**Kick-off: general purpose humanoid robot**

Our service crews restock shelves, pack orders and operate equipment at customers' sites, and we can't fill every shift. We build our own field equipment, so we want a humanoid robot that our workshop can make and repair. A remote operator or stored routines will run it. It uses the aisles, benches and tools that people use. We plan 20 a year.

Targets:

- **Load:** 25 kg, shared by both hands and carried near the body.
- **Reach:** at least 650 mm from shoulder to fingertips.
- **Hands:** five fingers and 20 joints each, to match the operator's gloves, with touch sensing at the fingertips.
- **Size:** no taller than 1.9 m. It passes an 800 mm doorway facing forward with its arms hanging.
- **Mass:** 70 kg, which suits our lifting frames.
- **Running time:** 6 hours on a charge. Supply is 48 V, to match our chargers, and it charges without being opened.
- **Movement:** it bends to low shelves, stands, and steps on level floors. Longer moves are by trolley, so we set no walking speed.
- **Sight:** depth vision in front and a view behind.
- **Safety:** an emergency stop on the robot cuts power to everything that moves. Neither the load nor the robot may fall when it is pressed. Our stock switches and sockets need 22 mm panel holes.
- **Place of work:** indoors, dry, 5 to 35 °C.
- **Repair:** one technician with hand tools changes any joint's drive within a working day. We want few kinds of spares.
- **Cost:** parts and shop work below 120,000 euros per robot at this volume.

Processes and suppliers are open. Please bring the joint loads and a layout to the first review, and say plainly where a target can't be reached.

## Design

**What 25 kg does to the joints**

1. **Load cases.** Each hand takes 12.5 kg (123 N), 80 mm beyond the wrist. I allow 80 kg for the robot, because drives that carry this load weigh more than the target leaves. Link masses are estimates. Torques are in N m.

| Axis | Load case | Needs | Rated / peak |
|---|---|---|---|
| Waist pitch | upright, load 0.36 m ahead | 88 | 87 / 258 |
| Waist roll | one loaded arm out sideways | 118 | 87 / 229 |
| Shoulder pitch, roll | arm straight out | 95 | 60 / 120 |
| Arm yaw | upper arm and forearm level | 48 | 22 / 60 |
| Elbow | forearm level | 48 | 32 / 87 |
| Forearm roll | wrist bent 65° | 10 | 7.5 / 19 |
| Wrist, each axis alone | hand level | 11 | 7.5 / 12 |
| Neck | 3 kg head tipped 30° | 2 | 7.5 / 19 |
| Hip roll | standing on one leg | 105 | 60 / 120 |
| Hip pitch, each | half the waist's load | 44 | 60 / 120 |
| Knee | one leg, 100 kg, 0.1 m lever | 98 | 65 / 155 |
| Ankle pitch | one foot, weight 0.1 m ahead | 103 | 65 / 155 |
| Ankle roll | weight 40 mm aside | 41 | 22 / 60 |

Waist yaw (87 / 229) and hip yaw (22 / 60) only accelerate masses when the robot stands upright. Peaks cover every row, but many needs exceed the rating, so heavy poses must be short or held by brakes.

**Thirty-two axes from a few drives**

2. **One drive family.** Individual drives for 32 axes would fill the spares shelf and break the cost aim. I use one construction: frameless motor, hollow shaft, bought strain wave reducer with a crossed roller output bearing, two encoder rings and a driver board. Reducer sizes are 14, 17, 20, 25 and 32. The waist pitch puts a size 32 reducer on the size 25 motor: 2.3 × 160 × 0.7 = 258 N m.

3. **Joints held on both sides.** Most bending joints hang between the reducer's bearing and a small ball bearing in an idle cheek. Dowels carry torque from size 17 up; at size 14 friction has to, which takes 19 / (4 × 0.013 × 0.15) = 2.4 kN of preload in each M3 screw; their strength class and tightening torque must be set before release. The shoulder bracket's 8 × 56 mm corner sees about 110 MPa in shear at 120 N m, against about 0.58 × 276 = 160 at yield for 6061 aluminium. Fatigue at its sharp inner corner still has to be worked out, and may call for a radius there. Waist base, waist link and hip yoke are 7075.

4. **Elbow.** A size 17 drive directly on the axis peaks at 60 N m. Size 20 is 85 mm long, against 77 mm between the fork's cheeks, and its bought parts weigh 1.1 kg against 0.64 kg. I put size 17 above the elbow and gear it 20:30, for 87 N m. The teeth carry 87 / 0.0375 = 2.3 kN, so they are hardened steel.

5. **Knee and ankle.** A size 25 drive at the knee has 1.7 kg of bought parts. A size 17 motor with three times the stack, on a 2 mm lead ball screw, has 0.8 kg. Its 5 kN on a 31 mm arm gives 155 N m. That arm holds from 30 to 105° of knee bend and within 30° at the ankle; beyond that the joint is weaker.

**Twenty joints in a hand**

6. **Oil instead of motors.** Fifteen motors in the forearm would need fifteen tendons through a two-axis wrist, and two wrist drives already fill much of the forearm. Cylinders of 8 × 22 mm fit inside palm and fingers. At 5 MPa a 7 mm bore pushes 38.5 × 5 − 10 = 182 N. Each digit has three cylinders, and two tendons couple its tip to the joint before it. The price is a pump, hoses and possible leaks.

7. **Wrist.** Two size 14 drives lie across the forearm. One belt turns the wrist's cross, and the other turns mitre gears beside it. This keeps both motors out of the hand. At 12 N m each belt pulls 12 / 0.0191 = 630 N, which is much for a belt 8 mm wide and has to be tested.

**Energy, wiring and the stop**

8. **Battery.** 2,000 Wh over 6 hours allows 333 W on average. The pack sits behind the torso, where its 11 kg partly balances the arms.

9. **Cables and hoses.** A flat cable with 48 V and a data pair runs from drive to drive, mostly through 10 mm tubes in the shafts. Slack loops serve the waist and legs. Pressure and return hoses follow each arm to 15 valves in the forearm.

10. **Stop.** Two contacts open the main contactor; drives and pump lose power and the brakes close. The valves shut without current, so the fingers keep their grip until oil leaks past valves or seals; how long that takes has to be tested. The elbow brake holds 0.6 × 120 × 1.5 = 108 N m, and the shoulder's holds 128. The arm yaw brake holds 0.6 × 120 = 72 N m; with 0.4 N m at the motor it would hold 48, with no reserve in its worst pose. The waist's brakes hold 2 × 160 = 320 N m, because 1.2 N m would hold only 192 against the pitch drive's 258.

11. **Sight and touch.** Two brow cameras and a depth camera look forward, and one camera looks back. All ten fingertips have sensor pads.

**Making twenty a year**

The cost aim rules out moulds and casting tools.

- Structure, hands and feet: milled aluminium. Finger links are 7075, because their walls are thin.
- Housings, caps, shafts, collars and pins: turned. Cable tubes: sawn.
- Elbow gears: turned, hobbed and hardened.
- Covers: printed PA12, mostly open or split so that they go on over finished joints. Visor, light diffuser and smoky forearm covers: printed resin.
- Soles: cut rubber.
- Circuit boards: FR4, soldered by reflow.
- Bought: motors, reducers, bearings, brakes, ball screws, cylinders, valves, pump, battery, computer and cameras.

**Assembly and service**

1. Build and test each drive on the bench.
2. Fit waist and hip yaw drives to the pelvis, then the waist.
3. Build the legs from hip to foot, threading cables before each joint closes.
4. Add torso sides, pump, power board, battery and computer, then the neck and torso covers.
5. Build the arms from the shoulder down, with finished hands, then fit the head.
6. Fill and bleed the oil, test the stop, and zero the joints.

For service, covers and some drives come off by screws, but an upper arm shell slides off only after the elbow has been removed. The knee and ankle pitch drives hang on pins between side plates, so the shin has to be taken apart for them. Idler pins are bonded into their bearings and links, so opening those joints takes heat and perhaps a new bearing.

**Check against the brief**

- **25 kg near the body:** to be tested. Wrists and elbows exceed their ratings. With a level hand rolled halfway, the wrist's flex drive also bears the reaction of the tilt gears, about 11 × 1.4 = 15 N m against 12, so the controller must bar that pose under full load. Full loads held for longer rest on the elbow brakes, 108 N m against 48. Long holds with level hands are missed: the wrists need 11 N m against 7.5 rated, and have no brakes until size 14 gets those named under Stop. A finger's base joint gives 0.82 N m at mid travel, so with 31 N per finger a handle must lie within 26 mm of it, or the load must rest on the palms.
- **Reach 650 mm:** met, 756 mm.
- **Hands:** 20 joints each, met, though the five fingertip joints follow the joints before them and can't be moved alone; touch sensing fitted.
- **Height and doorway:** met, 1,700 mm tall and about 580 mm wide.
- **70 kg:** missed; about 80 kg estimated. This stays open: may it weigh that, or must 10 kg come out? Lifting frames rated for the weighed robot must be found before it hangs in one.
- **6 hours:** to be tested against the 333 W average; holding the 23 brakes open takes 23 × 5 = 115 W of it, and size 14's would bring that to 160 W. 48 V and charging through the back: met.
- **Bending and stepping:** to be tested, also for the heat that slow steps leave in the standing leg, whose hip roll needs 105 N m against 60 rated. At full lean with loaded arms straight out, the waist needs about 350 N m against 258, and the two hips give 240 together. The controller must limit reach there to what both can carry.
- **Sight:** met by the cameras fitted.
- **Stop:** power cut to drives, pump and valves, and 22 mm holes, met; of all that moves, only the cooling fans run on. May they? Nothing may fall: missed. Wrists, forearm roll and neck have no brakes, and a robot stopped in mid-step can tip. Size 14 needs size 17's brake, 0.6 × 100 = 60 N m against 11 at the wrist, which takes up to 9 × 5 = 45 W. It makes each drive 7 mm longer, so forearm, elbow clevis and neck have to be laid out anew. The controller must limit the speed of steps, so that the weight stays over a standing foot whenever the joints lock; that speed has to be found by trial, with the robot slung in a frame rated for it.
- **5 to 35 °C:** to be tested; vents and an oil cooler are fitted.
- **Drive change in a day:** missed with hand tools alone, because the bonded idler pins need heat; the time is to be tested. Pins bonded into their bearings only, and sliding closely in the links, would let each idle cheek come off with its pin. Most stand only 4 mm deep in aluminium, so their fit, depth and wear have to be worked out first. Few kinds of spares: met for the drives, with six kinds for 32 axes.
- **20 a year and 120,000 euros:** not costed; part prices and shop hours have to be summed before release. Shared drives, parts that serve both sides, and making without tooling serve this aim.

One more limit remains. The wrist can't use full flex and full deviation together, because the hand would meet the forearm covers; the controller has to prevent this too.

The model that follows has neither brakes in size 14 nor sliding idler pins. I hold back its release for the brakes, the pins, the stepping, the size 14 screws, the shoulder bracket's fatigue, the costs and your answers on the mass and the fans.

design.py (build123d, millimetres) builds the pieces and their assembly, and ends with product, the parts list, where each made piece names the folder of its shop programs. Its other words: bodies: what moves as one, the first standing still; joins: how the copies of a body hold; joints: a tree, each at 0 in the pose drawn; loops: pins that close a linkage; couples: gears, screws, belts and cables; cables: drawn only; order: each copy with the way it comes from, and how far; show: about six seconds of the product at work; yearly: how many are made in a year; spec: the ratings, loads, sizes and flows of such a product; drives: what moves each axis; tools: tool points with their payload; balances: it walks, flies, swims or balances. Part 1 of 6:

FILE: design.py
"""Phoenix, generation 6: a humanoid work robot with 32 electric body axes and two hydraulic hands of 20 axes each."""

import functools
import math
from collections import namedtuple

from build123d import *


CUT, KEEP = Mode.SUBTRACT, Mode.INTERSECT

# ---- Skeleton: heights above the floor, and widths from the middle
PELVIS_Z, WAIST_Z, SPINE_Z, SHOULDER_Z, NECK_Z, HEAD_Z, HIP_Z = 903, 991, 1090, 1378, 1460, 1520, 765
SHOULDER_X, HIP_X = 187, 102
ARM_YAW, ELBOW, FOREARM_ROLL, WRIST = -145, (-17.5, -276), -348, -540  # down the arm from the shoulder; the elbow lies forward
KNEE, SHIN, ANKLE_DROP = (18, -325), 310, 68  # the knee lies behind the leg's line, so that it can fold
ANKLE_Z = HIP_Z + KNEE[1] - SHIN
ARM_SPREAD, HEAD_LEAN = 6.5, 2.5
FINGER_CURL = {"index": (8, 30), "middle": (6, 28), "ring": (8, 30), "little": (10, 32), "thumb": (55, 22)}

# ---- Standard parts
PITCH = {2: 0.4, 2.5: 0.45, 3: 0.5, 4: 0.7, 5: 0.8}  # ISO 261 coarse
CLEARANCE = {2: 2.4, 2.5: 2.9, 3: 3.4, 4: 4.5, 5: 5.5}  # ISO 273 medium
HEAD = {2: 3.8, 2.5: 4.5, 3: 5.5, 4: 7, 5: 8.5}  # ISO 4762
SUNK_HEAD, SUNK_DEPTH = 2.24, 0.62  # ISO 10642, in diameters
LENGTHS = (4, 5, 6, 8, 10, 12, 14, 16, 18, 20, 22, 25, 30, 35, 40, 45, 50, 55, 60, 65)
DOWEL, DOWEL_FIT, DOWEL_PLAY = {3: 8, 4: 10, 5: 12}, 0.02, 0.05  # ISO 2338 lengths; how tight each is in one piece, and how free in the other
DOWEL_SLOT = 1
BOND = 0.02  # the play of a seat that takes retaining compound; a journal has twice as much
SMALL_BEARING, HEEL_BEARING, LARGE_BEARING = (15, 24, 5), (20, 32, 7), (25, 37, 7)  # 6802, 6804 and 6805: bore, outside, width
JOURNAL = SMALL_BEARING[0] / 2 - BOND  # the radius of a pin that is bonded into a 6802
BUSH, BUSH_FLANGE = (12, 14, 7), (20, 1)  # ISO 3547 flanged bush: bore, outside, length; its flange
PILOT, PILOT_H, CABLE_WAY = 15, 1.5, 11  # the spigot on both ends of each drive, and the bore through it
CHEEK, CHEEK_GAP, PIN_BITE = 8, 1, 4  # a fork's idle cheek, its gap, and how deep its pin sits in the link
WALL, LEAD_IN = 2.5, 0.4  # printed covers; the chamfer of bores and seats

# ---- Drive modules, named for their reducers; the output face is z = 0 and the body lies below it
Drive = namedtuple("Drive", "name size d length gear out circle screw count back back_screw tie_circle tie stator stack coil air bore brake brake_d board ratio rated peak speed")
D14 = Drive("14", 14, 55, 64, 25, 38, 26, 3, 4, 30, 3, 47, 3, 40, 8, 15, 25.5, 17, 0, 38, 41, 100, 7.5, 19, 220)
D17 = Drive("17", 17, 64, 77, 29, 44, 30, 4, 4, 32, 4, 56, 3, 50, 8, 16, 35, 26, 7, 38, 41, 120, 22, 60, 185)
D20 = Drive("20", 20, 76, 85, 33, 54, 42, 4, 6, 46, 4, 68, 3, 60, 10, 19, 43, 33, 8, 52, 56, 160, 60, 120, 185)
D25 = Drive("25", 25, 90, 95, 39, 64, 50, 5, 6, 46, 5, 80, 4, 70, 10, 20, 51, 40, 9, 52, 56, 160, 87, 229, 140)
# The waist pitch lifts the whole upper body and the payload: a flat size 32 reducer (261 N m) on the size 25 motor (2.3 N m x 160 x 70%)
D32, MOTOR_FLANGE = D25._replace(name="32", size=32, d=112, length=110, gear=54, out=82, peak=258), 9
PROUD, FLANGE, WAVE_BORE, SHAFT_BORE, TUBE = 2, 11, 14, 12, (11, 0.5)
WAVE_FIT, WAVE_HUB = 0.06, 5  # how tight the rotor shaft's nose is in the wave generator or ball screw; it is that much longer on the size 25 motor
ROTOR_TRACK = (12, 14.5)  # the radii of the rotor ring's magnet; its sensor lies under the outer edge
BOARD, BOARD_HOLE, RING_GAP = 1.6, 13, 2  # the encoder rings stand clear of the board's parts
LEAD_WAY, PHASE_WAYS, SENSOR_WAY = 3.2, (-17, 0, 17), 180  # a hole for each phase wire, and one for the thermistor's pair; in degrees
COOLING_GROOVES, COOLING_GROOVE, COOLING_PITCH = 4, (3, 1.2), 7  # round the size 17 housing, which lies open at the elbow: width and depth
FLOAT, BOARD_PLAY = 0.3, 0.3  # axial room behind the rotor's rear bearing, and between the board and the end cap
# The knee and ankle pitch drives are the size 17 motor with three times the stack, on a ball screw
LEG = D17._replace(name="17 long", length=92, stack=24, coil=31)
THRUST = (2100, 5000)  # N, rated and peak: 0.75 and 1.8 N m on a 2 mm lead at 90%
LEAST_ARM = 31  # of the knee from 30 to 105 degrees, and of the ankle within 30 degrees; the straight knee has 12 and carries no moment
EYE_REACH, EYE_WIDTH, ROD_EYE_WIDTH, CROSS_PIN, SLEEVE, SCREW_LEAD, LEVER = 16, 45.6, 14, 12, 15.8, 2, 40
KNEE_ANCHOR, KNEE_LEVER_ANGLE, ANKLE_ANCHOR = (8, -75), 17, (8, -62)
KNEE_LEVER = (KNEE[0] - LEVER * math.sin(math.radians(KNEE_LEVER_ANGLE)), LEVER * math.cos(math.radians(KNEE_LEVER_ANGLE)))

# ---- Pelvis, from its top face
PELVIS_PLAN = [(30, -72), (95, -54), (157, -24)]
PELVIS_FRONT = [(55, -53), (157, -37), (157, 19)]
PELVIS_POCKET, PELVIS_BORE, PELVIS_DECK, WAIST_RING, WAIST_RING_Z, WAIST_RING_CIRCLE = 4, 106, 5, 138, (19, 27), 122
HIP_CAP, HIP_CAP_CIRCLE, HIP_YAW = 84, 74, 70
PAN_DEPTH = 88

# ---- Waist, from the pitch axis
WAIST_BASE, WAIST_CHEEK, WAIST_BACK, SPINE_FRONT, SPINE_TOP = (-56, -45), (59.5, 69.5), (50, 64), (-57, -45), (48, 60)
BASE_HALF, RAILS, TROUGH = 45, (8, 54, -37), 0.6  # the base's rails beside the pitch reducer: inner end, half width and top; the gap round the drive
LINK_CUP, LINK_RIM, LINK_EDGE = -30, 49.5, (-8, 79)  # the waist link's cup round the pitch drive, and the height of its corner
SPINE_RISE, DISC_D, DISC_TOP, DISC_FACE = SPINE_Z - WAIST_Z, 108, 41, -70
CRADLE_ROWS = [(-22, 84, -60, 36), (-10, 99, -68, 45), (44, 99, -68, 45), (62, 78, -52, 32)]  # z, half width, front, back

# ---- Torso, from the shoulder line
TORSO_PLATE, TORSO_FRONT, TORSO_BACK, TORSO_TOP, DECK = (42, 50), -57, (50, 54), 28, (-30, -22)
PUMP, PUMP_D, PUMP_PLATE = (-8, -190), 60, 76  # behind the notch of the chest plate
BATTERY, COMPUTER, BOTTLE, COOLER = (95, 189, -215, -5), (49.6, -85, -142, -32), (76, 14, -145, -50), (-26, 4, -140, -70)
POWER_BOARD, POWER_BOARD_AT, STANDOFF = (76, 90), (42, -100), 8
OUTLET_PITCH, OUTLET_Z = 10.5, -106  # the power board's row of fused plugs
SEAM, YOKE_SEAM, YOKE_X, BACK_Y, BACK_BEVEL = -44, -45, 133, 195, 30
CHEST_ROWS = [(-222, 95, 70, -80), (-152, 112, 66, -100), (-120, 122, 69, -106), (-75, 135, 75, -108), (-48, 121, 78, -104), (-10, 99, 80, -91), (9, 86, 76, -79)]  # z, half width, crease, front
CHEST_NOTCH, CHEST_NICK, CHEST_BEVEL, NOTCH_LEAN, LIGHT_Z, LIGHT_Y = (61, -169), (109, -44, -36), 13, 0.3, -49, -93
LIGHT = [(13, -10), (24, -9), (38, 1), (30, 9)]
LIGHT_BOARD, LIGHT_SPOTS = (98, 14), [(-45, 0), (45, 0)]
BACK_ROWS = [(-222, 99), (-152, 112), (-75, 134), (YOKE_SEAM - 0.3, 120)]
STOP_BUTTON, MAIN_SWITCH, CHARGE_INLET = (0, 18), (-45, 18), (45, 18)

# ---- Neck, from the pitch axis, and head, from the roll axis
NECK_FORK, NECK_BASE, HEAD_RISE, HEAD_PLATE = 35.5, (-38, -30), HEAD_Z - NECK_Z, (-55, -47)
THROAT = (-35, -29)
FACE_OUTER, FACE_INNER = [(32, -42), (90, 60), (75, 140)], [(25, -29), (76, 60), (66, 140)]
FACE_Y, FACE_BEVEL, VISOR_NOSE = -78, 8, (-92, 46)
WINDOW, WINDOW_Z, BEZEL = (112, 46, 14), 115, 3
BROW, BROW_Y, BROW_X, BLOCK_X, EYES = (141, 173), -88, (-60, 70), -85, (35, 157)
SKULL_ROWS = [(-14, 48, 54), (20, 66, 72), (60, 84, 84), (100, 80, 90), (140, 74, 86), (164, 68, 72), (178, 58, 52)]  # z, half width, back

# ---- Arm, from the shoulder's centre; x points outward
SHOULDER_BASE, SHOULDER_FLOOR, ARM_FRONT, ARM_SHELF, ARM_REAR = (-52, -40), (42, 50), (-52, -43), (-68, -58), (51, 59)
SHOULDER_R, ARC_R, ARM_SKIN, CAP_FACE, SHELL_LUG = 44, 52, -55, -64, (40, -26, 4)  # the lug's centre and radius
ARM_ROWS = [(-144, -43, 43, -42, 42, 22), (-130, -43, 44, -50, 46, 22), (-116, -40, 45, -55, 50, 20), (-95, -37, 46, -55, 56, 17), (-68, -40, 48, -55, 62, 16), (-30, -49, 51, -55, 62, 12), (0, -51, 52, -55, 62, 9)]  # z, inner, outer, front, back, bevel
FORK_TOP, FORK_INNER, FORK_OUTER, ELBOW_DRIVE, CLEVIS, CLEVIS_GAP, CLEVIS_END = -157, (-46, -38), (39, 47), -216, 34, 17, -308
MODULE, PINION_TEETH, GEAR_TEETH, BACKLASH, ELBOW_GEARS, GEAR_WEB, GEAR_CASE = 2.5, 20, 30, 0.05, (-57, -47), 4, 43.5
ELBOW_SEAT, ELBOW_SEAT_BORE = (68, 6, 1.7), D17.d + 0.1  # the inner cheek's rim round the reducer's case takes the tooth force: diameter, height and floor
WRIST_TEETH, BELT_PITCH, BELT_LAND, BELT_BACK, WRIST_BELT, BELT_FLANGE = 24, 5, 0.57, 1.2, 8, 43  # 5M
ROLLER, ROLLER_HUB, ROLLER_THROW, ROLLER_AT = 14, 10, 2, (23.3, -495)  # it presses the belt in by 4, and by 2 more or less as its hub is turned
COLLAR_FLOOR, FOREARM_TOP, FOREARM_FRONT, FOREARM_REAR = 2, (-360, -350), (-32, -27), (32, 37)
UPPER_WRIST_DRIVE, LOWER_WRIST_DRIVE = -392.6, -460.2
FOREARM_PAD, FOREARM_PAD_Z, BEARING_LIP = 3, -489, 1  # the plates are thicker inward below the drives, and a lip outside each wrist bearing takes the mitre gears' thrust
POST, POST_PLAY, POST_SEAT, POST_SPOTS = 12, 0.05, 1, [(-16, -497), (8, -497)]  # two posts tie the plates together above the wrist, each end in a shallow seat
FOREARM_ROWS = [(-548, -29, 33), (-520, -35, 38), (-480, -41, 42), (-440, -42, 44), (-400, -42, 44), (-372, -40, 41), (-351, -33, 33)]  # z, inner, outer
FOREARM_BACK, FOREARM_FACE, FOREARM_BEAD, COLLAR_SLOT = 52, -47, (3, 1, -430), (26, 3.2, -7)  # the bead's width, height and lower end; the slot's length, width and level
FOREARM_TABS = (36, -36.5, -475, -415)  # beside the smoky cover: inner side, front, lower and upper end
MANIFOLD, VALVE_PITCH, VALVE_Z, VALVE_PORT, VALVE_BARB = (28, 39.5, -450, -378), 12, -410, 4, (4, 6.8)  # the barb's reach and height
GALLERY, PRESSURE_X, RETURN_X, PRESSURE_Z, RETURN_Z, RETURN_FEED = 3.3, 31, 36.5, -398, -422, 4.6  # depths of the two sets of galleries, heights of their headers
HOSE_LANES, LEADS_WAY = (0, 2.6, -2.6, 4.4), (2.5, -438)  # each row's hose passes beside the barbs below it
VALVE_BOARD, VALVE_BOARD_Z, FOREARM_EDGE = (71, 64), -426, 32

# ---- Hand, from the wrist's centre; the palm faces -x
EARS, PALM_DECK, PALM_WALL, PALM_BLOCK = {"+x": (22, 28), "-x": (-31, -25)}, (-38, -31), (10, 16), (-104, -61)
MITRE_MODULE, MITRE_TEETH, MITRE_FACE, MITRE_SEAT = 2, 20, 8, (15.5, 25)  # the hub's two faces, from the cones' apex; 12 N m put 700 N on the teeth
KEY, KEY_DEPTH, KEY_AT = (4, 8), 2.5, sum(MITRE_SEAT) / 2  # DIN 6885 A: width and length, and the keyway's depth in the shaft
CROSS, AXLE_FLANGE, PILOT_BUSH, PILOT_FLANGE, FLATS = 9.5, (16, 23), (8, 10, 7.5), (15, 1), (9, 13)  # half the cross's block; the flange's face and diameter; ISO 3547
WRIST_PLAY = 0.2  # between the input shaft's shoulder and its bearing, which is bonded where it comes to lie
FLATS_PLAY, HUB_RELIEF = 0.08, 0.3  # a wrist pulley seats on its shaft's end alone, clear of the step behind the flats
PALM_WAY, FINGER_WAY, SPREAD, THUMB_SPREAD = (1, 11.5), (3.8, -3.5), 15, 35  # the hoses' ways through deck and palm
FINGER_PITCH, SPREAD_Z, THUMB_AT, THUMB_TURN = 21, -96, (-19.5, -28, -48), 40
# A digit lies along x with its back toward +z
KNUCKLE, PROXIMAL, MIDDLE, DISTAL = 22, 45, 27, 25
FINGER_W, FINGER_H, TONGUE, SLIT, TIP_H = 19, 20, 12, 4, 15
FINGER_PIN, PISTON_OFFSET, CYLINDER, CYLINDER_BORE, CYLINDER_ROD, CYLINDER_NOSE, HOSE_TAIL = 3, 5.2, (8, 22), 7, 2.5, 11.5, 1.5
PISTON_PIN, PISTON_PIN_LENGTH, STROKE_SENSOR, SENSOR_X = 2.5, 16, (10, 4, 1.2), 22  # the pin runs in guide slots, which take the side force off the rod
PORT_IN, PORT_Y, PORT_Z, FEED_HOLE, NIPPLE, ELBOW_BARB = 3.5, 6.6, 3.4, 1.5, 6, (5, 1.7)  # the first link's two ports and their cross drillings
TENDON, DRUM_FACE, KNUCKLE_DRUM, TIP_DRUM, TIP_ANCHOR = 0.8, 8.5, 3, 4.3, (9.5, 3)  # the drums' radii are the cord's
TIP_RATIO = KNUCKLE_DRUM / TIP_DRUM
OIL, RETURN_SPRING = (5, 7), 10  # MPa, rated and peak; N

# ---- Leg, from the hip's centre; x points outward
YOKE_TOP, YOKE_REAR, YOKE_FRONT, YOKE_HALF = (60, 68), (50, 59), (-51.5, -45.5), 42
YOKE_RIB, YOKE_STEPS, YOKE_WAY = 18, ((-24, 56), (28, 43)), 51  # the rib that carries the roll torque: half width; front and underside of its two steps
HIP_FLOOR, HIP_BASE, HIP_NOSE, HIP_FLANGE, HIP_FLANGE_CIRCLE, HIP_SWEEP = (-44, -37), (39, 49), (-45, -39), 76, 62, 69
THIGH_FRONT, THIGH_TRUSS, THIGH_FACE = -37, 6, -52
THIGH_OUTER = [(42, 48, 58), (-60, 48, 58), (-69, 39, 54), (-88, 39, 52), (-270, 30, 38), (-345, 30, 38)]  # z, from x, to x
THIGH_INNER = [(42, -59, -45), (-60, -59, -45), (-69, -58, -39), (-88, -56, -39), (-270, -43, -31), (-306, -39, -31), (-345, -39, -31)]
THIGH_ROWS = [(-324, 42, -44, 14), (-290, 44, -49, 17), (-250, 47, -52, 19), (-180, 55, -52, 22), (-110, 63, -52, 26), (-60, 72, -52, 31), (-44, 75, -52, 33)]  # z, outer, front, bevel
THIGH_EDGE = [(-39, -49), (-39, -101), (-20, -121), (-20, -239), (-33, -248), (-33, -298), (-23, -322), (-23, -330)]
THIGH_WINDOW = [(28, -65), (-20, -65), (-20, -84), (-9, -98), (23, -98)]
THIGH_FIELD = [(19, -124), (-13, -124), (-13, -237), (1, -237)]
LOUVRES, LOUVRE_Z, LOUVRE_PITCH = 5, -257, 8
# Shin, from the knee's height
SHIN_FRONT, SHIN_WEB = -25, 4
KNEE_FACES, ANKLE_FACE, PIVOT_PLAY = (29, -30), 17, 0.1  # where the bushes' flanges lie; the link between them is that much narrower on each side
SHIN_OUTER = [*((z, 23, KNEE_FACES[0] - PIVOT_PLAY) for z in (52, -45)), (-56, 23, 37), (-69, 23, 40), (-77, 33, 40), (-150, 33, 40), (-270, 18, 24), (-286, 18, 26), (-330, 18, 26)]
SHIN_INNER = [*((z, KNEE_FACES[1] + PIVOT_PLAY, -23) for z in (52, -45)), (-56, -38, -23), (-69, -39, -23), (-77, -39, -33), (-150, -39, -33), (-280, -27, -18), (-290, -26, -18), (-330, -26, -18)]
SHIN_ROWS = [(-303, 30, -31, 10), (-275, 30, -34, 11), (-205, 38, -39, 14), (-150, 46, -42, 18), (-105, 48, -43, 20), (-60, 43, -43, 16), (-30, 36, -43, 12), (-16, 34, -40, 12), (-6, 33, -35, 12), (-1, 33, -28, 12)]
SHIN_EDGE = [(-24, 5), (-24, -87), (-9, -102), (-9, -212), (-19, -247), (-19, -310)]
SHIN_FIELDS = [[(1, -63), (28, -63), (37, -105), (26, -199), (3, -199)], [(3, -211), (20, -211), (15, -257), (1, -266)]]
ANKLE_BLOCK, FOOT_BRACKET, SOLE = ANKLE_FACE - PIVOT_PLAY, (-42, -32), 4
ANKLE_RING, ANKLE_RING_BORE, ANKLE_FLOOR, HEEL_BRACKET = (-28, -16), D17.d + 0.04, (45, 57), (58, 66)  # the roll drive is held at both ends, and so is the foot
FOOT_PLAN = [(-30, 70, 22), (-41, -165, 14), (10, -174, 60), (43, -152, 24), (33, 70, 22)]
FOOT_SIDE = [(75, SOLE), (75, 24), (-45, 24), (-100, 30), (-180, 17), (-180, SOLE)]
LINK_TOP, LINK_FOOT, LINK_PIN, LUG = (-52, 102), (-105, 48), 6, 12


# ======== Sketches and features
PLANES = {"x": Plane.YZ, "y": Plane.XZ, "z": Plane.XY}
AXES = {"x": Vector(1, 0, 0), "y": Vector(0, 1, 0), "z": Vector(0, 0, 1)}
FOOTED = (Align.CENTER, Align.CENTER, Align.MIN)


def plane(axis, level):
    return PLANES[axis].offset(-level if axis == "y" else level)


def facing(way, level, spot=(0, 0)):
    """A place on the plane at that level whose z points along way ("+x", "-y", ...)."""
    flat = plane(way[1], level)
    return Plane(flat.from_local_coords(spot), flat.x_dir, AXES[way[1]] * (1 if way[0] == "+" else -1)).location


def outline(points, radius=0):
    """A polygon with round corners; a third number is that corner's own radius."""
    corners, arcs = [Vector(*p[:2]) for p in points], []
    for k, here in enumerate(corners):
        r = points[k][2] if len(points[k]) > 2 else radius
        back, ahead = (corners[k - 1] - here).normalized(), (corners[(k + 1) % len(corners)] - here).normalized()
        half = math.radians(back.get_angle(ahead)) / 2
        run = r / math.tan(half)
        arcs.append((here + back * run, here + (back + ahead).normalized() * (r / math.sin(half) - r), here + ahead * run) if r else (here, here))
    return chained(arcs)


def chained(arcs):
    edges = []
    for arc, following in zip(arcs, arcs[1:] + arcs[:1]):
        if len(arc) == 3:
            edges.append(Edge.make_three_point_arc(*arc))
        if (following[0] - arc[-1]).length > 1e-6:
            edges.append(Edge.make_line(arc[-1], following[0]))
    return Face(Wire(edges))


def wrap(*circles):
    """The outline of a band drawn anticlockwise round circles (u, v, radius); one of negative radius presses on it from outside."""
    turns = [math.atan2(b[1] - a[1], b[0] - a[0]) - math.acos((a[2] - b[2]) / math.dist(a[:2], b[:2])) for a, b in zip(circles, circles[1:] + circles[:1])]
    arcs = []
    for k, (u, v, r) in enumerate(circles):
        start, sweep = turns[k - 1], (turns[k] - turns[k - 1]) % math.tau - math.tau * (r < 0)
        arcs.append([Vector(u + r * math.cos(start + sweep * t), v + r * math.sin(start + sweep * t)) for t in ((0, 0.5, 1) if r else (0, 1))])
    return chained(arcs)


def disc(d, spot=(0, 0)):
    return Face(Wire.make_circle(d / 2, Plane(origin=(*spot, 0))))


def oblong(u0, u1, v0, v1, radius=0):
    return outline([(u0, v0), (u1, v0), (u1, v1), (u0, v1)], radius)


def both(points):
    """A symmetric outline from its right half, listed upward."""
    return [*points, *[(-p[0], *p[1:]) for p in reversed(points) if p[0]]]


def inset(points, by):
    """An anticlockwise polygon drawn in on all sides."""
    out = []
    for k, p in enumerate(points):
        here = Vector(*p[:2])
        a, b = (here - Vector(*points[k - 1][:2])).normalized(), (Vector(*points[(k + 1) % len(points)][:2]) - here).normalized()
        moved = here + Vector(-a.Y - b.Y, a.X + b.X) * (by / (1 + a.dot(b)))
        out.append((moved.X, moved.Y, *p[2:]))
    return out


def polar(r, degrees, centre=(0, 0)):
    return centre[0] + r * math.cos(math.radians(degrees)), centre[1] + r * math.sin(math.radians(degrees))


def ring(d, count, start=0):
    return [polar(d / 2, start + 360 * k / count) for k in range(count)]


def prism(axis, lo, hi, shape):
    return Solid.extrude(shape.moved(plane(axis, lo).location), AXES[axis] * (hi - lo))


def slab(axis, lo, hi, shape, mode=Mode.ADD):
    """Extrudes a sketch along an axis; the sketch reads (y, z), (x, z) or (x, y)."""
    extrude(shape.moved(plane(axis, lo).location), amount=hi - lo, dir=AXES[axis], mode=mode)


def turned(profile, place=Location(), mode=Mode.ADD):
    """Revolves a profile of (radius, z) about the z of a place."""
    revolve(outline(profile).moved(place * Plane.XZ.location), Axis.Z.located(place), mode=mode)


def bore(place, d, lo, hi):
    add(Solid.make_cylinder(d / 2, hi - lo, Plane(place).offset(lo)), mode=CUT)


def drilled(place, d, depth):
    """A blind hole below the place, with the point of a 118 degree drill."""
    turned([(0, 0), (0, -depth - d / 2 * math.tan(math.radians(31))), (d / 2, -depth), (d / 2, 0)], place, CUT)


def faceted(axis, levels):
    """A solid with flat facets through (level, polygon) pairs."""
    return Solid.make_loft([outline(points).outer_wire().moved(plane(axis, level).location) for level, points in levels], ruled=True)


def sculpted(rows, section, wall=0, steps=20):
    """A smooth solid along z through rows (z, sizes...); section makes a polygon with round corners of each row. With a wall: the room inside."""
    rates = [[(v - u) / (b[0] - a[0]) for u, v in zip(a, b)] for a, b in zip(rows, rows[1:])]
    slopes = [rates[0], *([2 * p * q / (p + q) if p * q > 0 else 0 for p, q in zip(a, b)] for a, b in zip(rates, rates[1:])), rates[-1]]
    wires, low, high = [], rows[0][0] - bool(wall), rows[-1][0] + bool(wall)
    for n in range(steps + 1):
        z = low + (high - low) * n / steps
        k = max([0, *(i for i, row in enumerate(rows[:-1]) if row[0] <= z)])
        h = rows[k + 1][0] - rows[k][0]
        t = (z - rows[k][0]) / h
        row = [(1 + 2 * t) * (1 - t) ** 2 * a + t * (1 - t) ** 2 * h * p + t * t * (3 - 2 * t) * b + t * t * (t - 1) * h * q for a, b, p, q in zip(rows[k], rows[k + 1], slopes[k], slopes[k + 1])]
        wires.append(outline(inset(section(*row[1:]), wall)).outer_wire().moved(Pos(0, 0, z)))
    return Solid.make_loft(wires)


def recess(skin, shape, depth):
    """A shallow field in the front of a sculpted cover."""
    add(prism("y", -150, -12, shape).cut(skin.moved(Pos(0, depth, 0))), mode=CUT)


def mirrored(part):
    with BuildPart() as other:
        add(mirror(part, Plane.YZ, mode=Mode.PRIVATE))
    return other.part


# ======== Screw patterns: each stands once, and gives the holes in both pieces and the screws
Bolts = namedtuple("Bolts", "seats d grip length head thick pins spare", defaults=((), ()))  # pins: dowels as thick as the screws; spare: their holes for the other side


def bolts(place, spots, d, thick, head="sunk", bite=None):
    """Screws through a piece of that thickness, which lies on the place; head: "sunk", "cap", or "bored" for a cap head in a counterbore."""
    bite = bite or 2 * d
    length = max(n for n in LENGTHS if n <= thick + bite - (d + 0.2 if head == "bored" else 0))
    return Bolts([place * Pos(*spot) for spot in spots], d, length - bite if head == "bored" else thick, length, head, thick)


def across(way, level, spots, d, thick, head="sunk", bite=None, pins=()):
    """The same, with the spots in the sketch's own coordinates."""
    return bolts(Location(), [], d, thick, head, bite)._replace(seats=[facing(way, level, spot) for spot in spots], pins=[facing(way, level, spot) for spot in pins])


def dowelled(b, place, circle, angles, spare=()):
    """The same screws, with dowels on a circle between them."""
    pins, spare = ([place * Pos(*polar(circle / 2, a)) for a in group] for group in (angles, spare))
    return b._replace(pins=pins, spare=spare)


def output_bolts(drive, place, thick, head="sunk"):
    """Friction carries the peak torque of size 14; the larger drives have two dowels in each face."""
    b = bolts(place, ring(drive.circle, drive.count, 45 if drive.count == 4 else 0), drive.screw, thick, head, 1.5 * drive.screw + 1)
    return b if drive is D14 else dowelled(b, place, drive.circle, (90, 270)) if drive.count == 4 else dowelled(b, place, drive.circle, (30, 210), (150, 330))


def rear(drive, place):
    return place * Pos(0, 0, -drive.length) * Rot(180, 0, 0)


def back_bolts(drive, place, thick, head="sunk"):
    b = bolts(rear(drive, place), ring(drive.back, 4, 45), drive.back_screw, thick, head, 1.5 * drive.back_screw + 0.5)
    return b if drive is D14 else dowelled(b, rear(drive, place), drive.back, (90, 270))


def case_bolts(drive, place, thick):
    face = place * Pos(0, 0, -PROUD)
    return dowelled(bolts(face, ring(drive.tie_circle, 4), 4, thick), face, drive.tie_circle, (45, 225), (135, 315))


def tie_pins(drive):
    """The dowels in the housing's two ends, which carry the torque on to the reducer and the end cap."""
    spot, end = drive.tie_circle / 2, levels(drive)[4] - BOARD - 1.5
    return Bolts([], drive.tie, 0, 0, "cap", DOWEL[drive.tie] / 2 + 1.5, [] if drive is D14 else [Pos(spot, 0, -drive.gear), Pos(spot, 0, end) * Rot(180, 0, 0)])


def tie_bolts(drive):
    return bolts(Pos(0, 0, -drive.gear) * Rot(180, 0, 0), ring(drive.tie_circle, 4, 45), drive.tie, drive.length - drive.gear, "bored", {14: 5, 17: 6, 20: 7, 25: 9, 32: 9}[drive.size])


def passing(*patterns, room=12):
    """Clearance holes, with their countersinks or counterbores, and the dowels' sliding fits."""
    for b in patterns:
        r, top = CLEARANCE[b.d] / 2, (SUNK_HEAD * b.d + 0.1) / 2 if b.head == "sunk" else (HEAD[b.d] + 0.5) / 2
        neck = b.grip - (top - r - 0.05 if b.head == "sunk" else 0)
        mouth = [(r, neck), (top, b.grip + (0.05 if b.head == "sunk" else 0)), (top, b.grip + room), (0, b.grip + room)] if b.head != "cap" else [(r, b.grip), (0, b.grip)]
        holes = [Solid.revolve(outline([(0, 0), (r, 0), *mouth]).moved(Plane.XZ.location), 360, Axis.Z).moved(seat) for seat in b.seats]
        add([*holes, *(Solid.make_cylinder((b.d + DOWEL_PLAY) / 2, b.thick, Plane(seat)) for seat in (*b.pins, *b.spare))], mode=CUT)


def slotted(b, seats, place):
    """Draws dowels' holes out into slots that point at the place's axis: they carry the torque, and their distance from it is free."""
    for seat in seats:
        flat = Plane(seat.position, Plane(seat).z_dir.cross(seat.position - place.position).cross(Plane(seat).z_dir), Plane(seat).z_dir)
        extrude(wrap(*((x, 0, (b.d + DOWEL_PLAY) / 2) for x in (-DOWEL_SLOT / 2, DOWEL_SLOT / 2))).moved(flat.location), amount=b.thick, dir=flat.z_dir, mode=CUT)


def thread_depth(b):
    return b.length - b.grip + 3.5 * PITCH[b.d]


def tapped(*patterns, depth=None):
    """Threads, and the dowels' press fits."""
    holes = [(b.d, depth or thread_depth(b), seat) for b in patterns for seat in b.seats]
    holes += [(b.d - DOWEL_FIT, depth or DOWEL[b.d] / 2 + 1.5, seat) for b in patterns for seat in (*b.pins, *b.spare)]
    add([Solid.make_cylinder(d / 2, deep, Plane(seat * Rot(180, 0, 0))) for d, deep, seat in holes], mode=CUT)


def for_inserts(b):
    """Holes for heat-set inserts."""
    add([Solid.make_cylinder((b.d + 1) / 2, thread_depth(b), Plane(seat * Rot(180, 0, 0))) for seat in b.seats], mode=CUT)


def threads(*patterns):
    """The tapped holes of a bought unit."""
    return [{"male": False, "d": b.d, "pitch": PITCH[b.d], "from": list(seat.position), "to": list((seat * Pos(0, 0, -thread_depth(b))).position)} for b in patterns for seat in b.seats]


def lead_in(place, d):
    """The chamfer at the mouth of a bore that lies below the place."""
    turned([(0, 0), (0, -LEAD_IN), (d / 2, -LEAD_IN), (d / 2 + LEAD_IN, 0)], place, CUT)


def piloted(b, place, thick):
    """A drive's face on a link: the screw holes, and the pilot bore that is also the cable's way."""
    passing(b)
    bore(place, PILOT, 0, thick)
    lead_in(place * Rot(180, 0, 0), PILOT)


def idler_seat(place, thick=CHEEK):
    """The seat of a 6802 in an idle cheek; the place lies on the inner link's face."""
    bore(place, SMALL_BEARING[1] - 3, CHEEK_GAP, CHEEK_GAP + 1)
    bore(place, SMALL_BEARING[1], CHEEK_GAP + 1, CHEEK_GAP + thick)
    lead_in(place * Pos(0, 0, CHEEK_GAP + thick), SMALL_BEARING[1])


def pivot_seat(place, inner):
    """The seat of a bush in a leg's side plate; the place lies on the inner link's face. The inner side carries the encoder."""
    bore(place, BUSH[1], CHEEK_GAP, BUSH[2])
    bore(place, AXLE_HEAD + 1, BUSH[2], CHEEK_GAP + CHEEK + 2)
    if inner:
        tapped(moved(ENCODER_BOLTS, place * Pos(0, 0, CHEEK_GAP + CHEEK)))


# ======== Where the drives sit in their links, and what screws to what
WAIST_YAW = facing("+z", WAIST_RING_Z[0] + PROUD)
HIP_YAWS = [facing("-z", HIP_Z + HIP_YAW - PELVIS_Z, (x, 0)) for x in (HIP_X, -HIP_X)]
RING_CASE = case_bolts(D25, Pos(0, 0, PROUD), WAIST_RING_Z[1] - WAIST_RING_Z[0])
RING_PELVIS = bolts(Location(), ring(WAIST_RING_CIRCLE, 8, 22.5), 4, WAIST_RING_Z[1] - WAIST_RING_Z[0], "cap")
HIP_CAP_H = HIP_Z + HIP_YAW + D17.length - PELVIS_Z
CAP_DRIVE = dowelled(bolts(Pos(0, 0, HIP_CAP_H), ring(D17.back, 4, 45), 4, 4, bite=6), Pos(0, 0, HIP_CAP_H), D17.back, (90, 270))
CAP_PELVIS = bolts(Location(), ring(HIP_CAP_CIRCLE, 4, 45), 3, HIP_CAP_H + 4, "bored")
PAN_BOLTS = across("-z", -53, [(0, -58), (0, 58)], 3, 4, "cap")
IMU_BOLTS = across("+y", 72, [(-16, -26), (16, -26)], 3, 10, "cap")

WAIST_OUT = facing("+z", PELVIS_Z + WAIST_RING_Z[0] + PROUD - WAIST_Z)
BASE_OUT = output_bolts(D25, WAIST_OUT, 11, "bored")
CHEEK_BASE = {way: across(way, x, both(screws), 5, 10, "cap", pins=both([pin])) for way, x, screws, pin in (("+x", WAIST_CHEEK[0], [(35, -51), (48, -42.5)], (47.5, -51.5)), ("-x", -WAIST_CHEEK[0], [(28, -50.5)], (39.5, -50.5)))}
CRADLE_BOLTS = {way: across(way, x, [(-32, -9), (32, -9)], 4, 6, "bored", 8)._replace(grip=6, length=14) for way, x in (("+x", WAIST_CHEEK[1]), ("-x", -WAIST_CHEEK[1]))}
WAIST_PITCH, WAIST_ROLL, WAIST_IDLER = facing("+x", WAIST_CHEEK[0]), facing("-y", SPINE_FRONT[1], (0, SPINE_RISE)), facing("-x", CHEEK_GAP - WAIST_CHEEK[0])
PITCH_OUT, PITCH_BACK, ROLL_BACK = output_bolts(D32, WAIST_PITCH, 10), back_bolts(D32, WAIST_PITCH, 8), back_bolts(D25, WAIST_ROLL, WAIST_BACK[1] - WAIST_BACK[0], "bored")
SPINE_OUT = facing("-y", SPINE_FRONT[1])
ROLL_OUT = output_bolts(D25, SPINE_OUT, 12, "bored")
DISC_BOLTS = across("-y", SPINE_FRONT[0], [(0, -37)], 3, 10, "bored")
TAB_BOLTS = across("-y", SPINE_FRONT[0], [(-16, 34), (16, 34)], 3, 14, "bored")

SPINE_DROP = SPINE_Z - SHOULDER_Z
SHOULDER_PITCH, NECK_YAW = facing("+x", SHOULDER_X + SHOULDER_BASE[0]) * Rot(0, 0, 90), facing("+z", DECK[1] + D14.length)
SHOULDER_BACK, NECK_BACK = back_bolts(D20, SHOULDER_PITCH, 8, "cap"), back_bolts(D14, NECK_YAW, 8)
PLATE_SPINE = across("+x", TORSO_PLATE[0], [(y, SPINE_DROP + sum(SPINE_TOP) / 2) for y in (-44, 28, 40)], 5, 8, "cap", pins=[(y, SPINE_DROP + sum(SPINE_TOP) / 2) for y in (-32, 16)])
PLATE_DECK = across("+x", TORSO_PLATE[0], [(y, sum(DECK) / 2) for y in (-34, 34)], 4, 8, "cap")
PLATE_COOLER = across("+x", TORSO_PLATE[0], [(-17, COOLER[2] + 7), (-17, COOLER[3] - 7)], 3, 8, "cap")
PUMP_FACE = facing("+x", TORSO_PLATE[1], PUMP)
PUMP_BOLTS, PUMP_PLATE_BOLTS = bolts(Location(), ring(36, 2), 4, 5, bite=7), bolts(Location(), ring(68, 2, 90), 3, 5, bite=5)
BOTTLE_BOLTS = across("-x", TORSO_PLATE[1], [(BOTTLE[1], BOTTLE[2] + 20), (BOTTLE[1], BOTTLE[3] - 14)], 4, 8, "cap", 4)
CHEST_BOLTS = across("+x", TORSO_PLATE[1], [(-33, -56), (-33, -146)], 3, 4, "cap")
TRAY_BOLTS = across("+y", TORSO_BACK[0], [(x, z) for x in (46, -46) for z in (-205, -105, 14)], 4, 4)
BATTERY_BOLTS = across("-y", TORSO_BACK[1], [(x, z) for x in (84, -84) for z in (-200, -44)], 5, 4, "cap")
COMPUTER_BOLTS = across("-y", TORSO_FRONT, [(x, z) for x in (46, -46) for z in (COMPUTER[2] + 7, COMPUTER[3] - 7)], 3, 4, "cap")
SPINE_COVER_BOLTS = across("-y", TORSO_FRONT, [(x, -218) for x in (46, -46)], 2.5, 3, bite=5)
BOARD_SPOTS = [(x * (POWER_BOARD[0] / 2 - 5), z * (POWER_BOARD[1] / 2 - 5)) for x in (-1, 1) for z in (-1, 1)]
BOARD_BOLTS = across("-y", TORSO_BACK[0], [(x, z + POWER_BOARD_AT[1]) for x, z in BOARD_SPOTS], 3, STANDOFF + BOARD, "cap", 4.4)._replace(length=14)
CONTACTOR_BOLTS = across("-y", TORSO_BACK[0], [(-22, -172), (22, -172)], 3, 4, "cap", 4)
BACK_BOLTS = across("+y", BATTERY[1], [(x, z) for x in (52, -52) for z in (-195, -65)], 4, BACK_Y - BATTERY[1])
YOKE_BOLTS = across("+y", BATTERY[1], [(x, -25) for x in (52, -52)], 4, BACK_Y - BATTERY[1])
LIGHT_BOLTS = across("+y", LIGHT_Y, [(x, LIGHT_Z + z) for x, z in LIGHT_SPOTS], 2, BOARD, "cap", 3.4)

NECK_OUT, NECK_PITCH = facing("+z", NECK_BASE[0] - COLLAR_FLOOR), facing("+x", NECK_FORK)
NECK_IDLER, HEAD_ROLL, HEAD_OUT = facing("-x", CHEEK_GAP - NECK_FORK), facing("-y", HEAD_PLATE[1], (0, HEAD_RISE)), facing("-y", HEAD_PLATE[1])
FORK_OUT, NOD_OUT = output_bolts(D14, NECK_OUT, COLLAR_FLOOR + 8), output_bolts(D14, NECK_PITCH, CHEEK)
NOD_BACK, TILT_BACK, TILT_OUT = back_bolts(D14, NECK_PITCH, 6), back_bolts(D14, HEAD_ROLL, 6), output_bolts(D14, HEAD_OUT, 8)
NECK_CHEEK_BOLTS = across("-x", -NECK_FORK, [(y, sum(NECK_BASE) / 2) for y in (-7, 7)], 3, CHEEK)
THROAT_BOLTS = across("-y", THROAT[1], [(x, sum(NECK_BASE) / 2) for x in (-15, 15)], 3, 6)
FACE_BOLTS = across("+y", HEAD_PLATE[0], [(-80, 60), (80, 60), (-19, 152), (19, 152)], 3, 8, "cap")
CAMERA_BOLTS = across("+y", HEAD_PLATE[0], [(-30, WINDOW_Z), (30, WINDOW_Z)], 3, 8, "cap")
SKULL_BOLTS = across("+y", HEAD_PLATE[1], [(-42, 62), (42, 62), (0, 150)], 3, 4, "bored")._replace(grip=4, length=10)
BROW_BOLTS = across("+y", -64, [(x, 157) for x in (-52, 52)], 3, 9, "cap", 7)
BLOCK_BOLTS = across("+y", -64, [(-68, 150)], 3, 9, bite=7)

SHOULDER_OUT, SHOULDER_ROLL, SHOULDER_IDLER = facing("+x", SHOULDER_BASE[0]) * Rot(0, 0, 90), facing("-y", ARM_FRONT[1]), facing("+y", SHOULDER_FLOOR[1])
BRACKET_OUT, BRACKET_BACK = output_bolts(D20, SHOULDER_OUT, 12, "bored"), back_bolts(D20, SHOULDER_ROLL, 8)
ARM_YAW_DRIVE, ARM_OUT = facing("-z", ARM_YAW), output_bolts(D20, SHOULDER_ROLL, 9)
ARM_YAW_BACK, ARM_YAW_OUT = back_bolts(D17, ARM_YAW_DRIVE, 10), output_bolts(D17, ARM_YAW_DRIVE, ARM_YAW - FORK_TOP, "bored")
ARM_REAR_BOLTS = across("+y", ARM_REAR[0], [(x, sum(ARM_SHELF) / 2) for x in (-14, 14)], 4, CHEEK)
SHOULDER_CAP_BOLTS = across("-y", ARM_FRONT[0], [(-11, -48), (11, -48), (0, -106), (-29, 12)], 3, 9, "bored")._replace(grip=5, length=10)
SHELL_BOLT = across("-y", ARM_FRONT[0], [SHELL_LUG[:2]], 2.5, ARM_FRONT[0] - ARM_SKIN, bite=5)
ARC_BOLTS = bolts(Location(), [], 3, ARC_R - SHOULDER_R)._replace(seats=[Pos(0, sum(ARM_FRONT) / 2, 0) * Rot(0, a, 0) * Pos(0, 0, SHOULDER_R) for a in (-50, 50)])
ELBOW_MOTOR, ELBOW_HUB = facing("-x", FORK_INNER[1], (0, ELBOW_DRIVE)), facing("-x", -CLEVIS, ELBOW)
ELBOW_BACK, ELBOW_IDLER = back_bolts(D17, ELBOW_MOTOR, 8), facing("+x", FORK_OUTER[0] - CHEEK_GAP, ELBOW)
FORK_BOLTS = {way: across(way, x, [(y, (ARM_YAW + FORK_TOP) / 2) for y in (-12, 12)], 5, 8, pins=[(y, (ARM_YAW + FORK_TOP) / 2) for y in (-26, 26)]) for way, x in (("+x", FORK_OUTER[0]), ("-x", FORK_INNER[1]))}
HOOD_BOLTS = across("-y", -34, [(0, (ARM_YAW + FORK_TOP) / 2)], 3, 8, "bored")._replace(grip=4, length=10)
BELT_COVER_BOLTS = across("-x", FORK_INNER[0], [(0, -178)], 3, 4, "bored")._replace(grip=4, length=10)
ELBOW_DRIVE_BOLTS = output_bolts(D17, Location(), FORK_INNER[1] - ELBOW_GEARS[0], "bored")
ELBOW_HUB_BOLTS = dowelled(bolts(Location(), ring(16, 4, 45), 4, GEAR_WEB - CLEVIS - ELBOW_GEARS[1], "cap"), Location(), 18, (0, 90, 180, 270))
MESH = math.degrees(math.atan2(ELBOW_DRIVE - ELBOW[1], ELBOW[0]))  # from the pinion to the gear
PINION_TURN = (MESH + (MESH + 180 - 180 / GEAR_TEETH) % (360 / GEAR_TEETH) * GEAR_TEETH / PINION_TEETH) % (360 / PINION_TEETH)
ROLL_DRIVE = facing("-z", FOREARM_ROLL)
CLEVIS_BACK, FOREARM_OUT = back_bolts(D14, ROLL_DRIVE, 8), output_bolts(D14, ROLL_DRIVE, FOREARM_ROLL - FOREARM_TOP[0])
UPPER_MOTOR, LOWER_MOTOR = facing("+y", FOREARM_REAR[1], (0, UPPER_WRIST_DRIVE)), facing("-y", FOREARM_FRONT[0], (0, LOWER_WRIST_DRIVE))
UPPER_BACK, LOWER_BACK = back_bolts(D14, UPPER_MOTOR, 5), back_bolts(D14, LOWER_MOTOR, 5)
FOREARM_SIDES = (("-y", FOREARM_FRONT[1]), ("+y", FOREARM_REAR[0]))
FOREARM_BOLTS = {way: across(way, y, [(x, sum(FOREARM_TOP) / 2) for x in (-18, 18)], 4, 5) for way, y in FOREARM_SIDES}
POST_ENDS = {"-y": FOREARM_FRONT[1] + FOREARM_PAD - POST_SEAT, "+y": FOREARM_REAR[0] - FOREARM_PAD + POST_SEAT}
POST_BOLTS = {way: across(way, y, POST_SPOTS, 4, 5 + FOREARM_PAD - POST_SEAT, bite=9) for way, y in POST_ENDS.items()}
MANIFOLD_BOLTS = {way: across(way, y, [(33.5, MANIFOLD[2] + 7)], 3, 5) for way, y in FOREARM_SIDES}
FOREARM_COVER_BOLTS = {"-y": across("-y", FOREARM_FRONT[0], [(0, -357), (-26, -426)], 3, 4, "bored")._replace(grip=4, length=8), "+y": across("+y", FOREARM_REAR[1], [(0, -357), (-26, -426)], 3, 4, "bored")._replace(grip=4, length=8)}
VALVE_BOARD_SPOTS = [(-32, 8), (32, 8)]
VALVE_BOARD_BOLTS = across("-x", -FOREARM_EDGE, [(y + 2.5, z + VALVE_BOARD_Z) for y, z in VALVE_BOARD_SPOTS], 2, BOARD, "cap", 3.4)
WRIST_DRIVE_BOLTS, WRIST_HUB_BOLT = output_bolts(D14, Location(), WRIST_BELT + 1, "cap"), bolts(Pos(0, 0, WRIST_BELT - 3), [(0, 0)], 4, 4, bite=6)
ROLLERS = {way: facing(way, y, ROLLER_AT) * Rot(0, 0, 90) for way, y in (("-y", FOREARM_FRONT[0]), ("+y", FOREARM_REAR[1]))}
ROLLER_BOLT = bolts(Location(), [(ROLLER_THROW, 0)], 3, WRIST_BELT + 1, "cap", 5)
VALVE_COLUMNS = [2.5 + VALVE_PITCH * (i - 1.5) for i in range(4)]
VALVE_SPOTS = [(y, VALVE_Z + VALVE_PITCH * (k - 1.5), HOSE_LANES[k]) for y in VALVE_COLUMNS for k in range(4)][:15]  # one for each cylinder of a hand
VALVES = [facing("+x", MANIFOLD[1], (y, z)) * Rot(0, 0, math.degrees(math.atan2(-7, lane))) for y, z, lane in VALVE_SPOTS]
RETURN_COLUMNS = [VALVE_COLUMNS[0] + VALVE_PITCH / 2, VALVE_COLUMNS[3] - VALVE_PITCH / 2]
GALLERIES = [*((PRESSURE_X, y) for y in VALVE_COLUMNS), *((RETURN_X, y) for y in RETURN_COLUMNS)]
HEADERS = [(PRESSURE_X, PRESSURE_Z, VALVE_COLUMNS[-1]), (RETURN_X, RETURN_Z, RETURN_COLUMNS[-1])]
INLET, OUTLET = GALLERIES[2], GALLERIES[4]  # the other galleries, and both headers, are plugged

EAR_BOLTS = {"+x": across("+x", EARS["+x"][0], ring(16, 4, 45), 3, 6), "-x": across("-x", EARS["-x"][1], [(0, 0)], 4, 6)}

TILT_AXLE, WRIST_INPUT = facing("-x", 0), facing("+y", 0) * Rot(0, 0, 180 / MITRE_TEETH)
THUMB = Pos(*THUMB_AT) * Rot(0, 0, -90 - THUMB_TURN)
THUMB_BOLTS = bolts(Pos(0, 0, FINGER_H / 2), [(-17, -4), (-28, -4)], 3, PALM_DECK[1] - PALM_DECK[0])
HAND_COVER_BOLTS, PALM_PAD_BOLTS = across("+x", PALM_WALL[1], [(-13, -50), (13, -50)], 3, 6, bite=4), across("-x", -FINGER_H / 2, [(PISTON_OFFSET + y, -74) for y in (-FINGER_PITCH, FINGER_PITCH)], 3, 8, bite=4)
PORT_X, TENDON_CLAMP = CYLINDER_NOSE + PORT_IN, across("+y", 7.5, [(PROXIMAL - 14.5, 0)], 2, 0, "cap")
FINGERS = {name: FINGER_PITCH * (k - 1.5) for k, name in enumerate(("index", "middle", "ring", "little"))}

HIP_OUT, HIP_ROLL, HIP_PITCH = facing("-z", HIP_YAW), facing("-y", YOKE_REAR[1] - PROUD), facing("+x", HIP_FLOOR[1] + D20.length)
YOKE_OUT, YOKE_CASE = output_bolts(D17, HIP_OUT, HIP_YAW - YOKE_STEPS[0][1]), case_bolts(D20, HIP_ROLL, 9)
YOKE_FRONT_BOLTS = across("-y", YOKE_FRONT[1], [(x, sum(YOKE_TOP) / 2) for x in (-24, 24)], 3, 6)
FLANGE_BOLTS = bolts(Location(), ring(HIP_FLANGE_CIRCLE, 10, 90), 3, 5, bite=5)
BLOCK_OUT, BLOCK_BACK = output_bolts(D20, HIP_ROLL, YOKE_REAR[1] - PROUD - HIP_BASE[0], "bored"), back_bolts(D20, HIP_PITCH, 7)
THIGH_OUT, HIP_IDLER = output_bolts(D20, HIP_PITCH, 10), facing("-x", HIP_FLOOR[0])
TRUSS_BOLTS = {"+x": across("-y", THIGH_FRONT, [(43, -80), (40, -150), (36.5, -215)], 4, THIGH_TRUSS), "-x": across("-y", THIGH_FRONT, [(-48, -80), (-44, -150), (-37, -262)], 4, THIGH_TRUSS)}
THIGH_PIN, KNEE_PIN = 39, 23  # half widths between the plates
THIGH_PIN_SOCKET, THIGH_PIN_HEAD, SHIN_PIN = 43, 49, (-28, 55)  # where the pins end in the plates; the shin's: start and length
PIN_END_PLAY, PIN_PUNCH = 0.3, 5.5  # the shin's pins stand in sockets, each with a hole for a punch in its floor
THIGH_PIN_BOLT = across("-x", -THIGH_PIN_SOCKET, [KNEE_ANCHOR], 5, 14, "bored")
AXLE_END, AXLE_HEAD, ENCODER_EARS = BUSH[2] + 0.25, 18, 13  # the axle's heads stand clear: the bushes' flanges take the thrust
ENCODER_BOLTS = bolts(Location(), [(0, ENCODER_EARS), (0, -ENCODER_EARS)], 2, 1.6, "cap", 3.4)
THIGH_PANEL_BOLTS = [across("+x", 58, [(0, 31)], 3, 4, "bored")._replace(grip=4, length=10), across("+x", 38, [(10, -292)], 3, 5, bite=7)]
PANEL_PLAY = 0.4  # more room at the upper screw, for the shrinkage of the long print
SHIN_PANEL_BOLTS = across("+x", 40, [(10, -90), (10, -125)], 3, 4, "bored")._replace(grip=3, length=8)
WEB_BOLTS = {"+x": across("-y", SHIN_FRONT, [(36, -84), (36, -142), (27, -218)], 3, SHIN_WEB), "-x": across("-y", SHIN_FRONT, [(-36, -84), (-36, -142), (-28.5, -218)], 3, SHIN_WEB)}
KNEE_PIVOTS, ANKLE_PIVOTS = ([facing(way, x, (y, 0)) for way, x in zip(("+x", "-x"), faces)] for faces, y in ((KNEE_FACES, KNEE[0]), ((ANKLE_FACE, -ANKLE_FACE), 0)))
EYE_BACK = back_bolts(D17, Pos(0, 0, D17.length + EYE_REACH), 6, "cap")._replace(pins=())
ANKLE_ROLL, FOOT_OUT = facing("-y", FOOT_BRACKET[1], (0, -ANKLE_DROP)), facing("-y", FOOT_BRACKET[1], (0, ANKLE_Z - ANKLE_DROP))
ANKLE_BACK, FOOT_OUT_BOLTS = back_bolts(D17, ANKLE_ROLL, ANKLE_FLOOR[1] - ANKLE_FLOOR[0], "bored"), output_bolts(D17, FOOT_OUT, 10)
FOOT_BOLTS = across("-z", 24, [(x, sum(FOOT_BRACKET) / 2) for x in (-20, 20)], 5, 24 - SOLE, "bored")
HEEL_BOLTS = across("-z", 24, [(x, sum(HEEL_BRACKET) / 2) for x in (-11, 11)], 4, 24 - SOLE, "bored")


def moved(b, place):
    return b._replace(**{key: [place * seat for seat in getattr(b, key)] for key in ("seats", "pins", "spare")})


def flipped(b):
    """The same screws on the right side."""
    return b._replace(**{key: [reflected(seat, "y") for seat in getattr(b, key)] for key in ("seats", "pins", "spare")})


def reflected(place, own):
    """The mirror image of a place in x, for a piece that is symmetric in its own x, y or z."""
    flat = Plane(place)
    origin, x_dir, z_dir = (Vector(-v.X, v.Y, v.Z) for v in (flat.origin, flat.x_dir, flat.z_dir))
    return Plane(origin, -x_dir if own == "x" else x_dir, -z_dir if own == "z" else z_dir).location


# ======== Standard parts
def make_cap_screw(d, length):
    with BuildPart() as screw:
        turned([(0, -length), (d * 0.4, -length), (d / 2, d * 0.1 - length), (d / 2, 0), (HEAD[d] / 2, 0), (HEAD[d] / 2, d), (0, d)])
        slab("z", d * 0.45, d, outline(ring(d * 0.92, 6)), CUT)
    return screw.part


def make_sunk_screw(d, length):
    with BuildPart() as screw:
        turned([(0, -length), (d * 0.4, -length), (d / 2, d * 0.1 - length), (d / 2, -SUNK_DEPTH * d), (SUNK_HEAD * d / 2, 0), (0, 0)])
        slab("z", -d * 0.4, 0, outline(ring(d * 0.72, 6)), CUT)
    return screw.part


def make_sleeve(inner, outer, length):
    """Bearing rings, spacers and tubes."""
    with BuildPart() as sleeve:
        Cylinder(outer / 2, length, align=FOOTED)
        Hole(inner / 2)
    return sleeve.part


def make_spacer_sleeve():
    return make_sleeve(CROSS_PIN + 0.1, 16, SLEEVE)


def make_insert(d):
    with BuildPart() as insert:
        turned([(d / 2, 0), ((d + 1) / 2, 0), ((d + 1) / 2, -d - 1), (d / 2, -d - 1)])
    return insert.part


def make_dowel(d, length):
    with BuildPart() as pin:
        Cylinder(d / 2, length, align=FOOTED)
        chamfer(pin.edges().filter_by(GeomType.CIRCLE), d / 10)
    return pin.part


def make_idler_pin():
    top = CHEEK_GAP + 1 + SMALL_BEARING[2]
    with BuildPart() as pin:
        turned([(CABLE_WAY / 2, -PIN_BITE), (7.1, -PIN_BITE), (JOURNAL, 0.4 - PIN_BITE), (JOURNAL, top), (9, top), (9, top + 0.4), (11.5, top + 0.4), (11.5, top + 2), (CABLE_WAY / 2, top + 2)])
    return pin.part


# ======== Drive module
def levels(drive):
    """Down the drive: the stator stack's two ends, the bearing wall's two faces, and the board's front."""
    stack = -drive.gear - 2 - (drive.coil - drive.stack) / 2
    wall = -drive.gear - 3 - drive.coil
    return stack, stack - drive.stack, wall, wall - 6, wall - 11 - drive.brake


def lead_radius(drive):
    return drive.brake_d / 2 - 2.3


def lead_spots(drive):
    return [polar(lead_radius(drive), a) for a in (*PHASE_WAYS, SENSOR_WAY)]


def reducer_back(drive):
    """Size 32 comes with a flange for the smaller motor behind it."""
    return MOTOR_FLANGE * (drive is D32) - drive.gear


def make_reducer_case(drive):
    """Circular spline and the outer ring of the crossed roller output bearing."""
    r, back, teeth, race, seat = drive.d / 2, reducer_back(drive), drive.size * 1.27, drive.out / 2 + 0.1, (SMALL_BEARING[1] + BOND) / 2
    with BuildPart() as case:
        turned([(race, -PROUD), (r - 0.6, -PROUD), (r, -PROUD - 0.6), (r, back), (drive.stator / 2, back), (drive.stator / 2, back - 1.5), (seat, back - 1.5), (seat, back + 3.5), (10.5, back + 3.5), (10.5, back + 4.5),
                (teeth + 0.1, back + 4.5), (teeth + 0.1, back + 10), (race, back + 11), (race, -9), (race + 2, -7), (race, -5)])
        if drive is D32:
            end = -drive.gear
            turned([(10.5, back + 4), (D25.d / 2, back + 4), (D25.d / 2, end), (drive.stator / 2, end), (drive.stator / 2, end - 1.5), (seat, end - 1.5), (seat, end + 3.5), (10.5, end + 3.5)])
        tapped(*reducer_threads(drive))
        if drive is not D14:
            passing(tie_pins(drive))
    return case.part


def reducer_threads(drive):
    return [tie_bolts(drive), *([case_bolts(drive, Location(), 8)] if drive in (D20, D25) else [])]


def output_threads(drive):
    return output_bolts(drive, Location(), 10)._replace(grip=0, length=1.5 * drive.screw + 1)
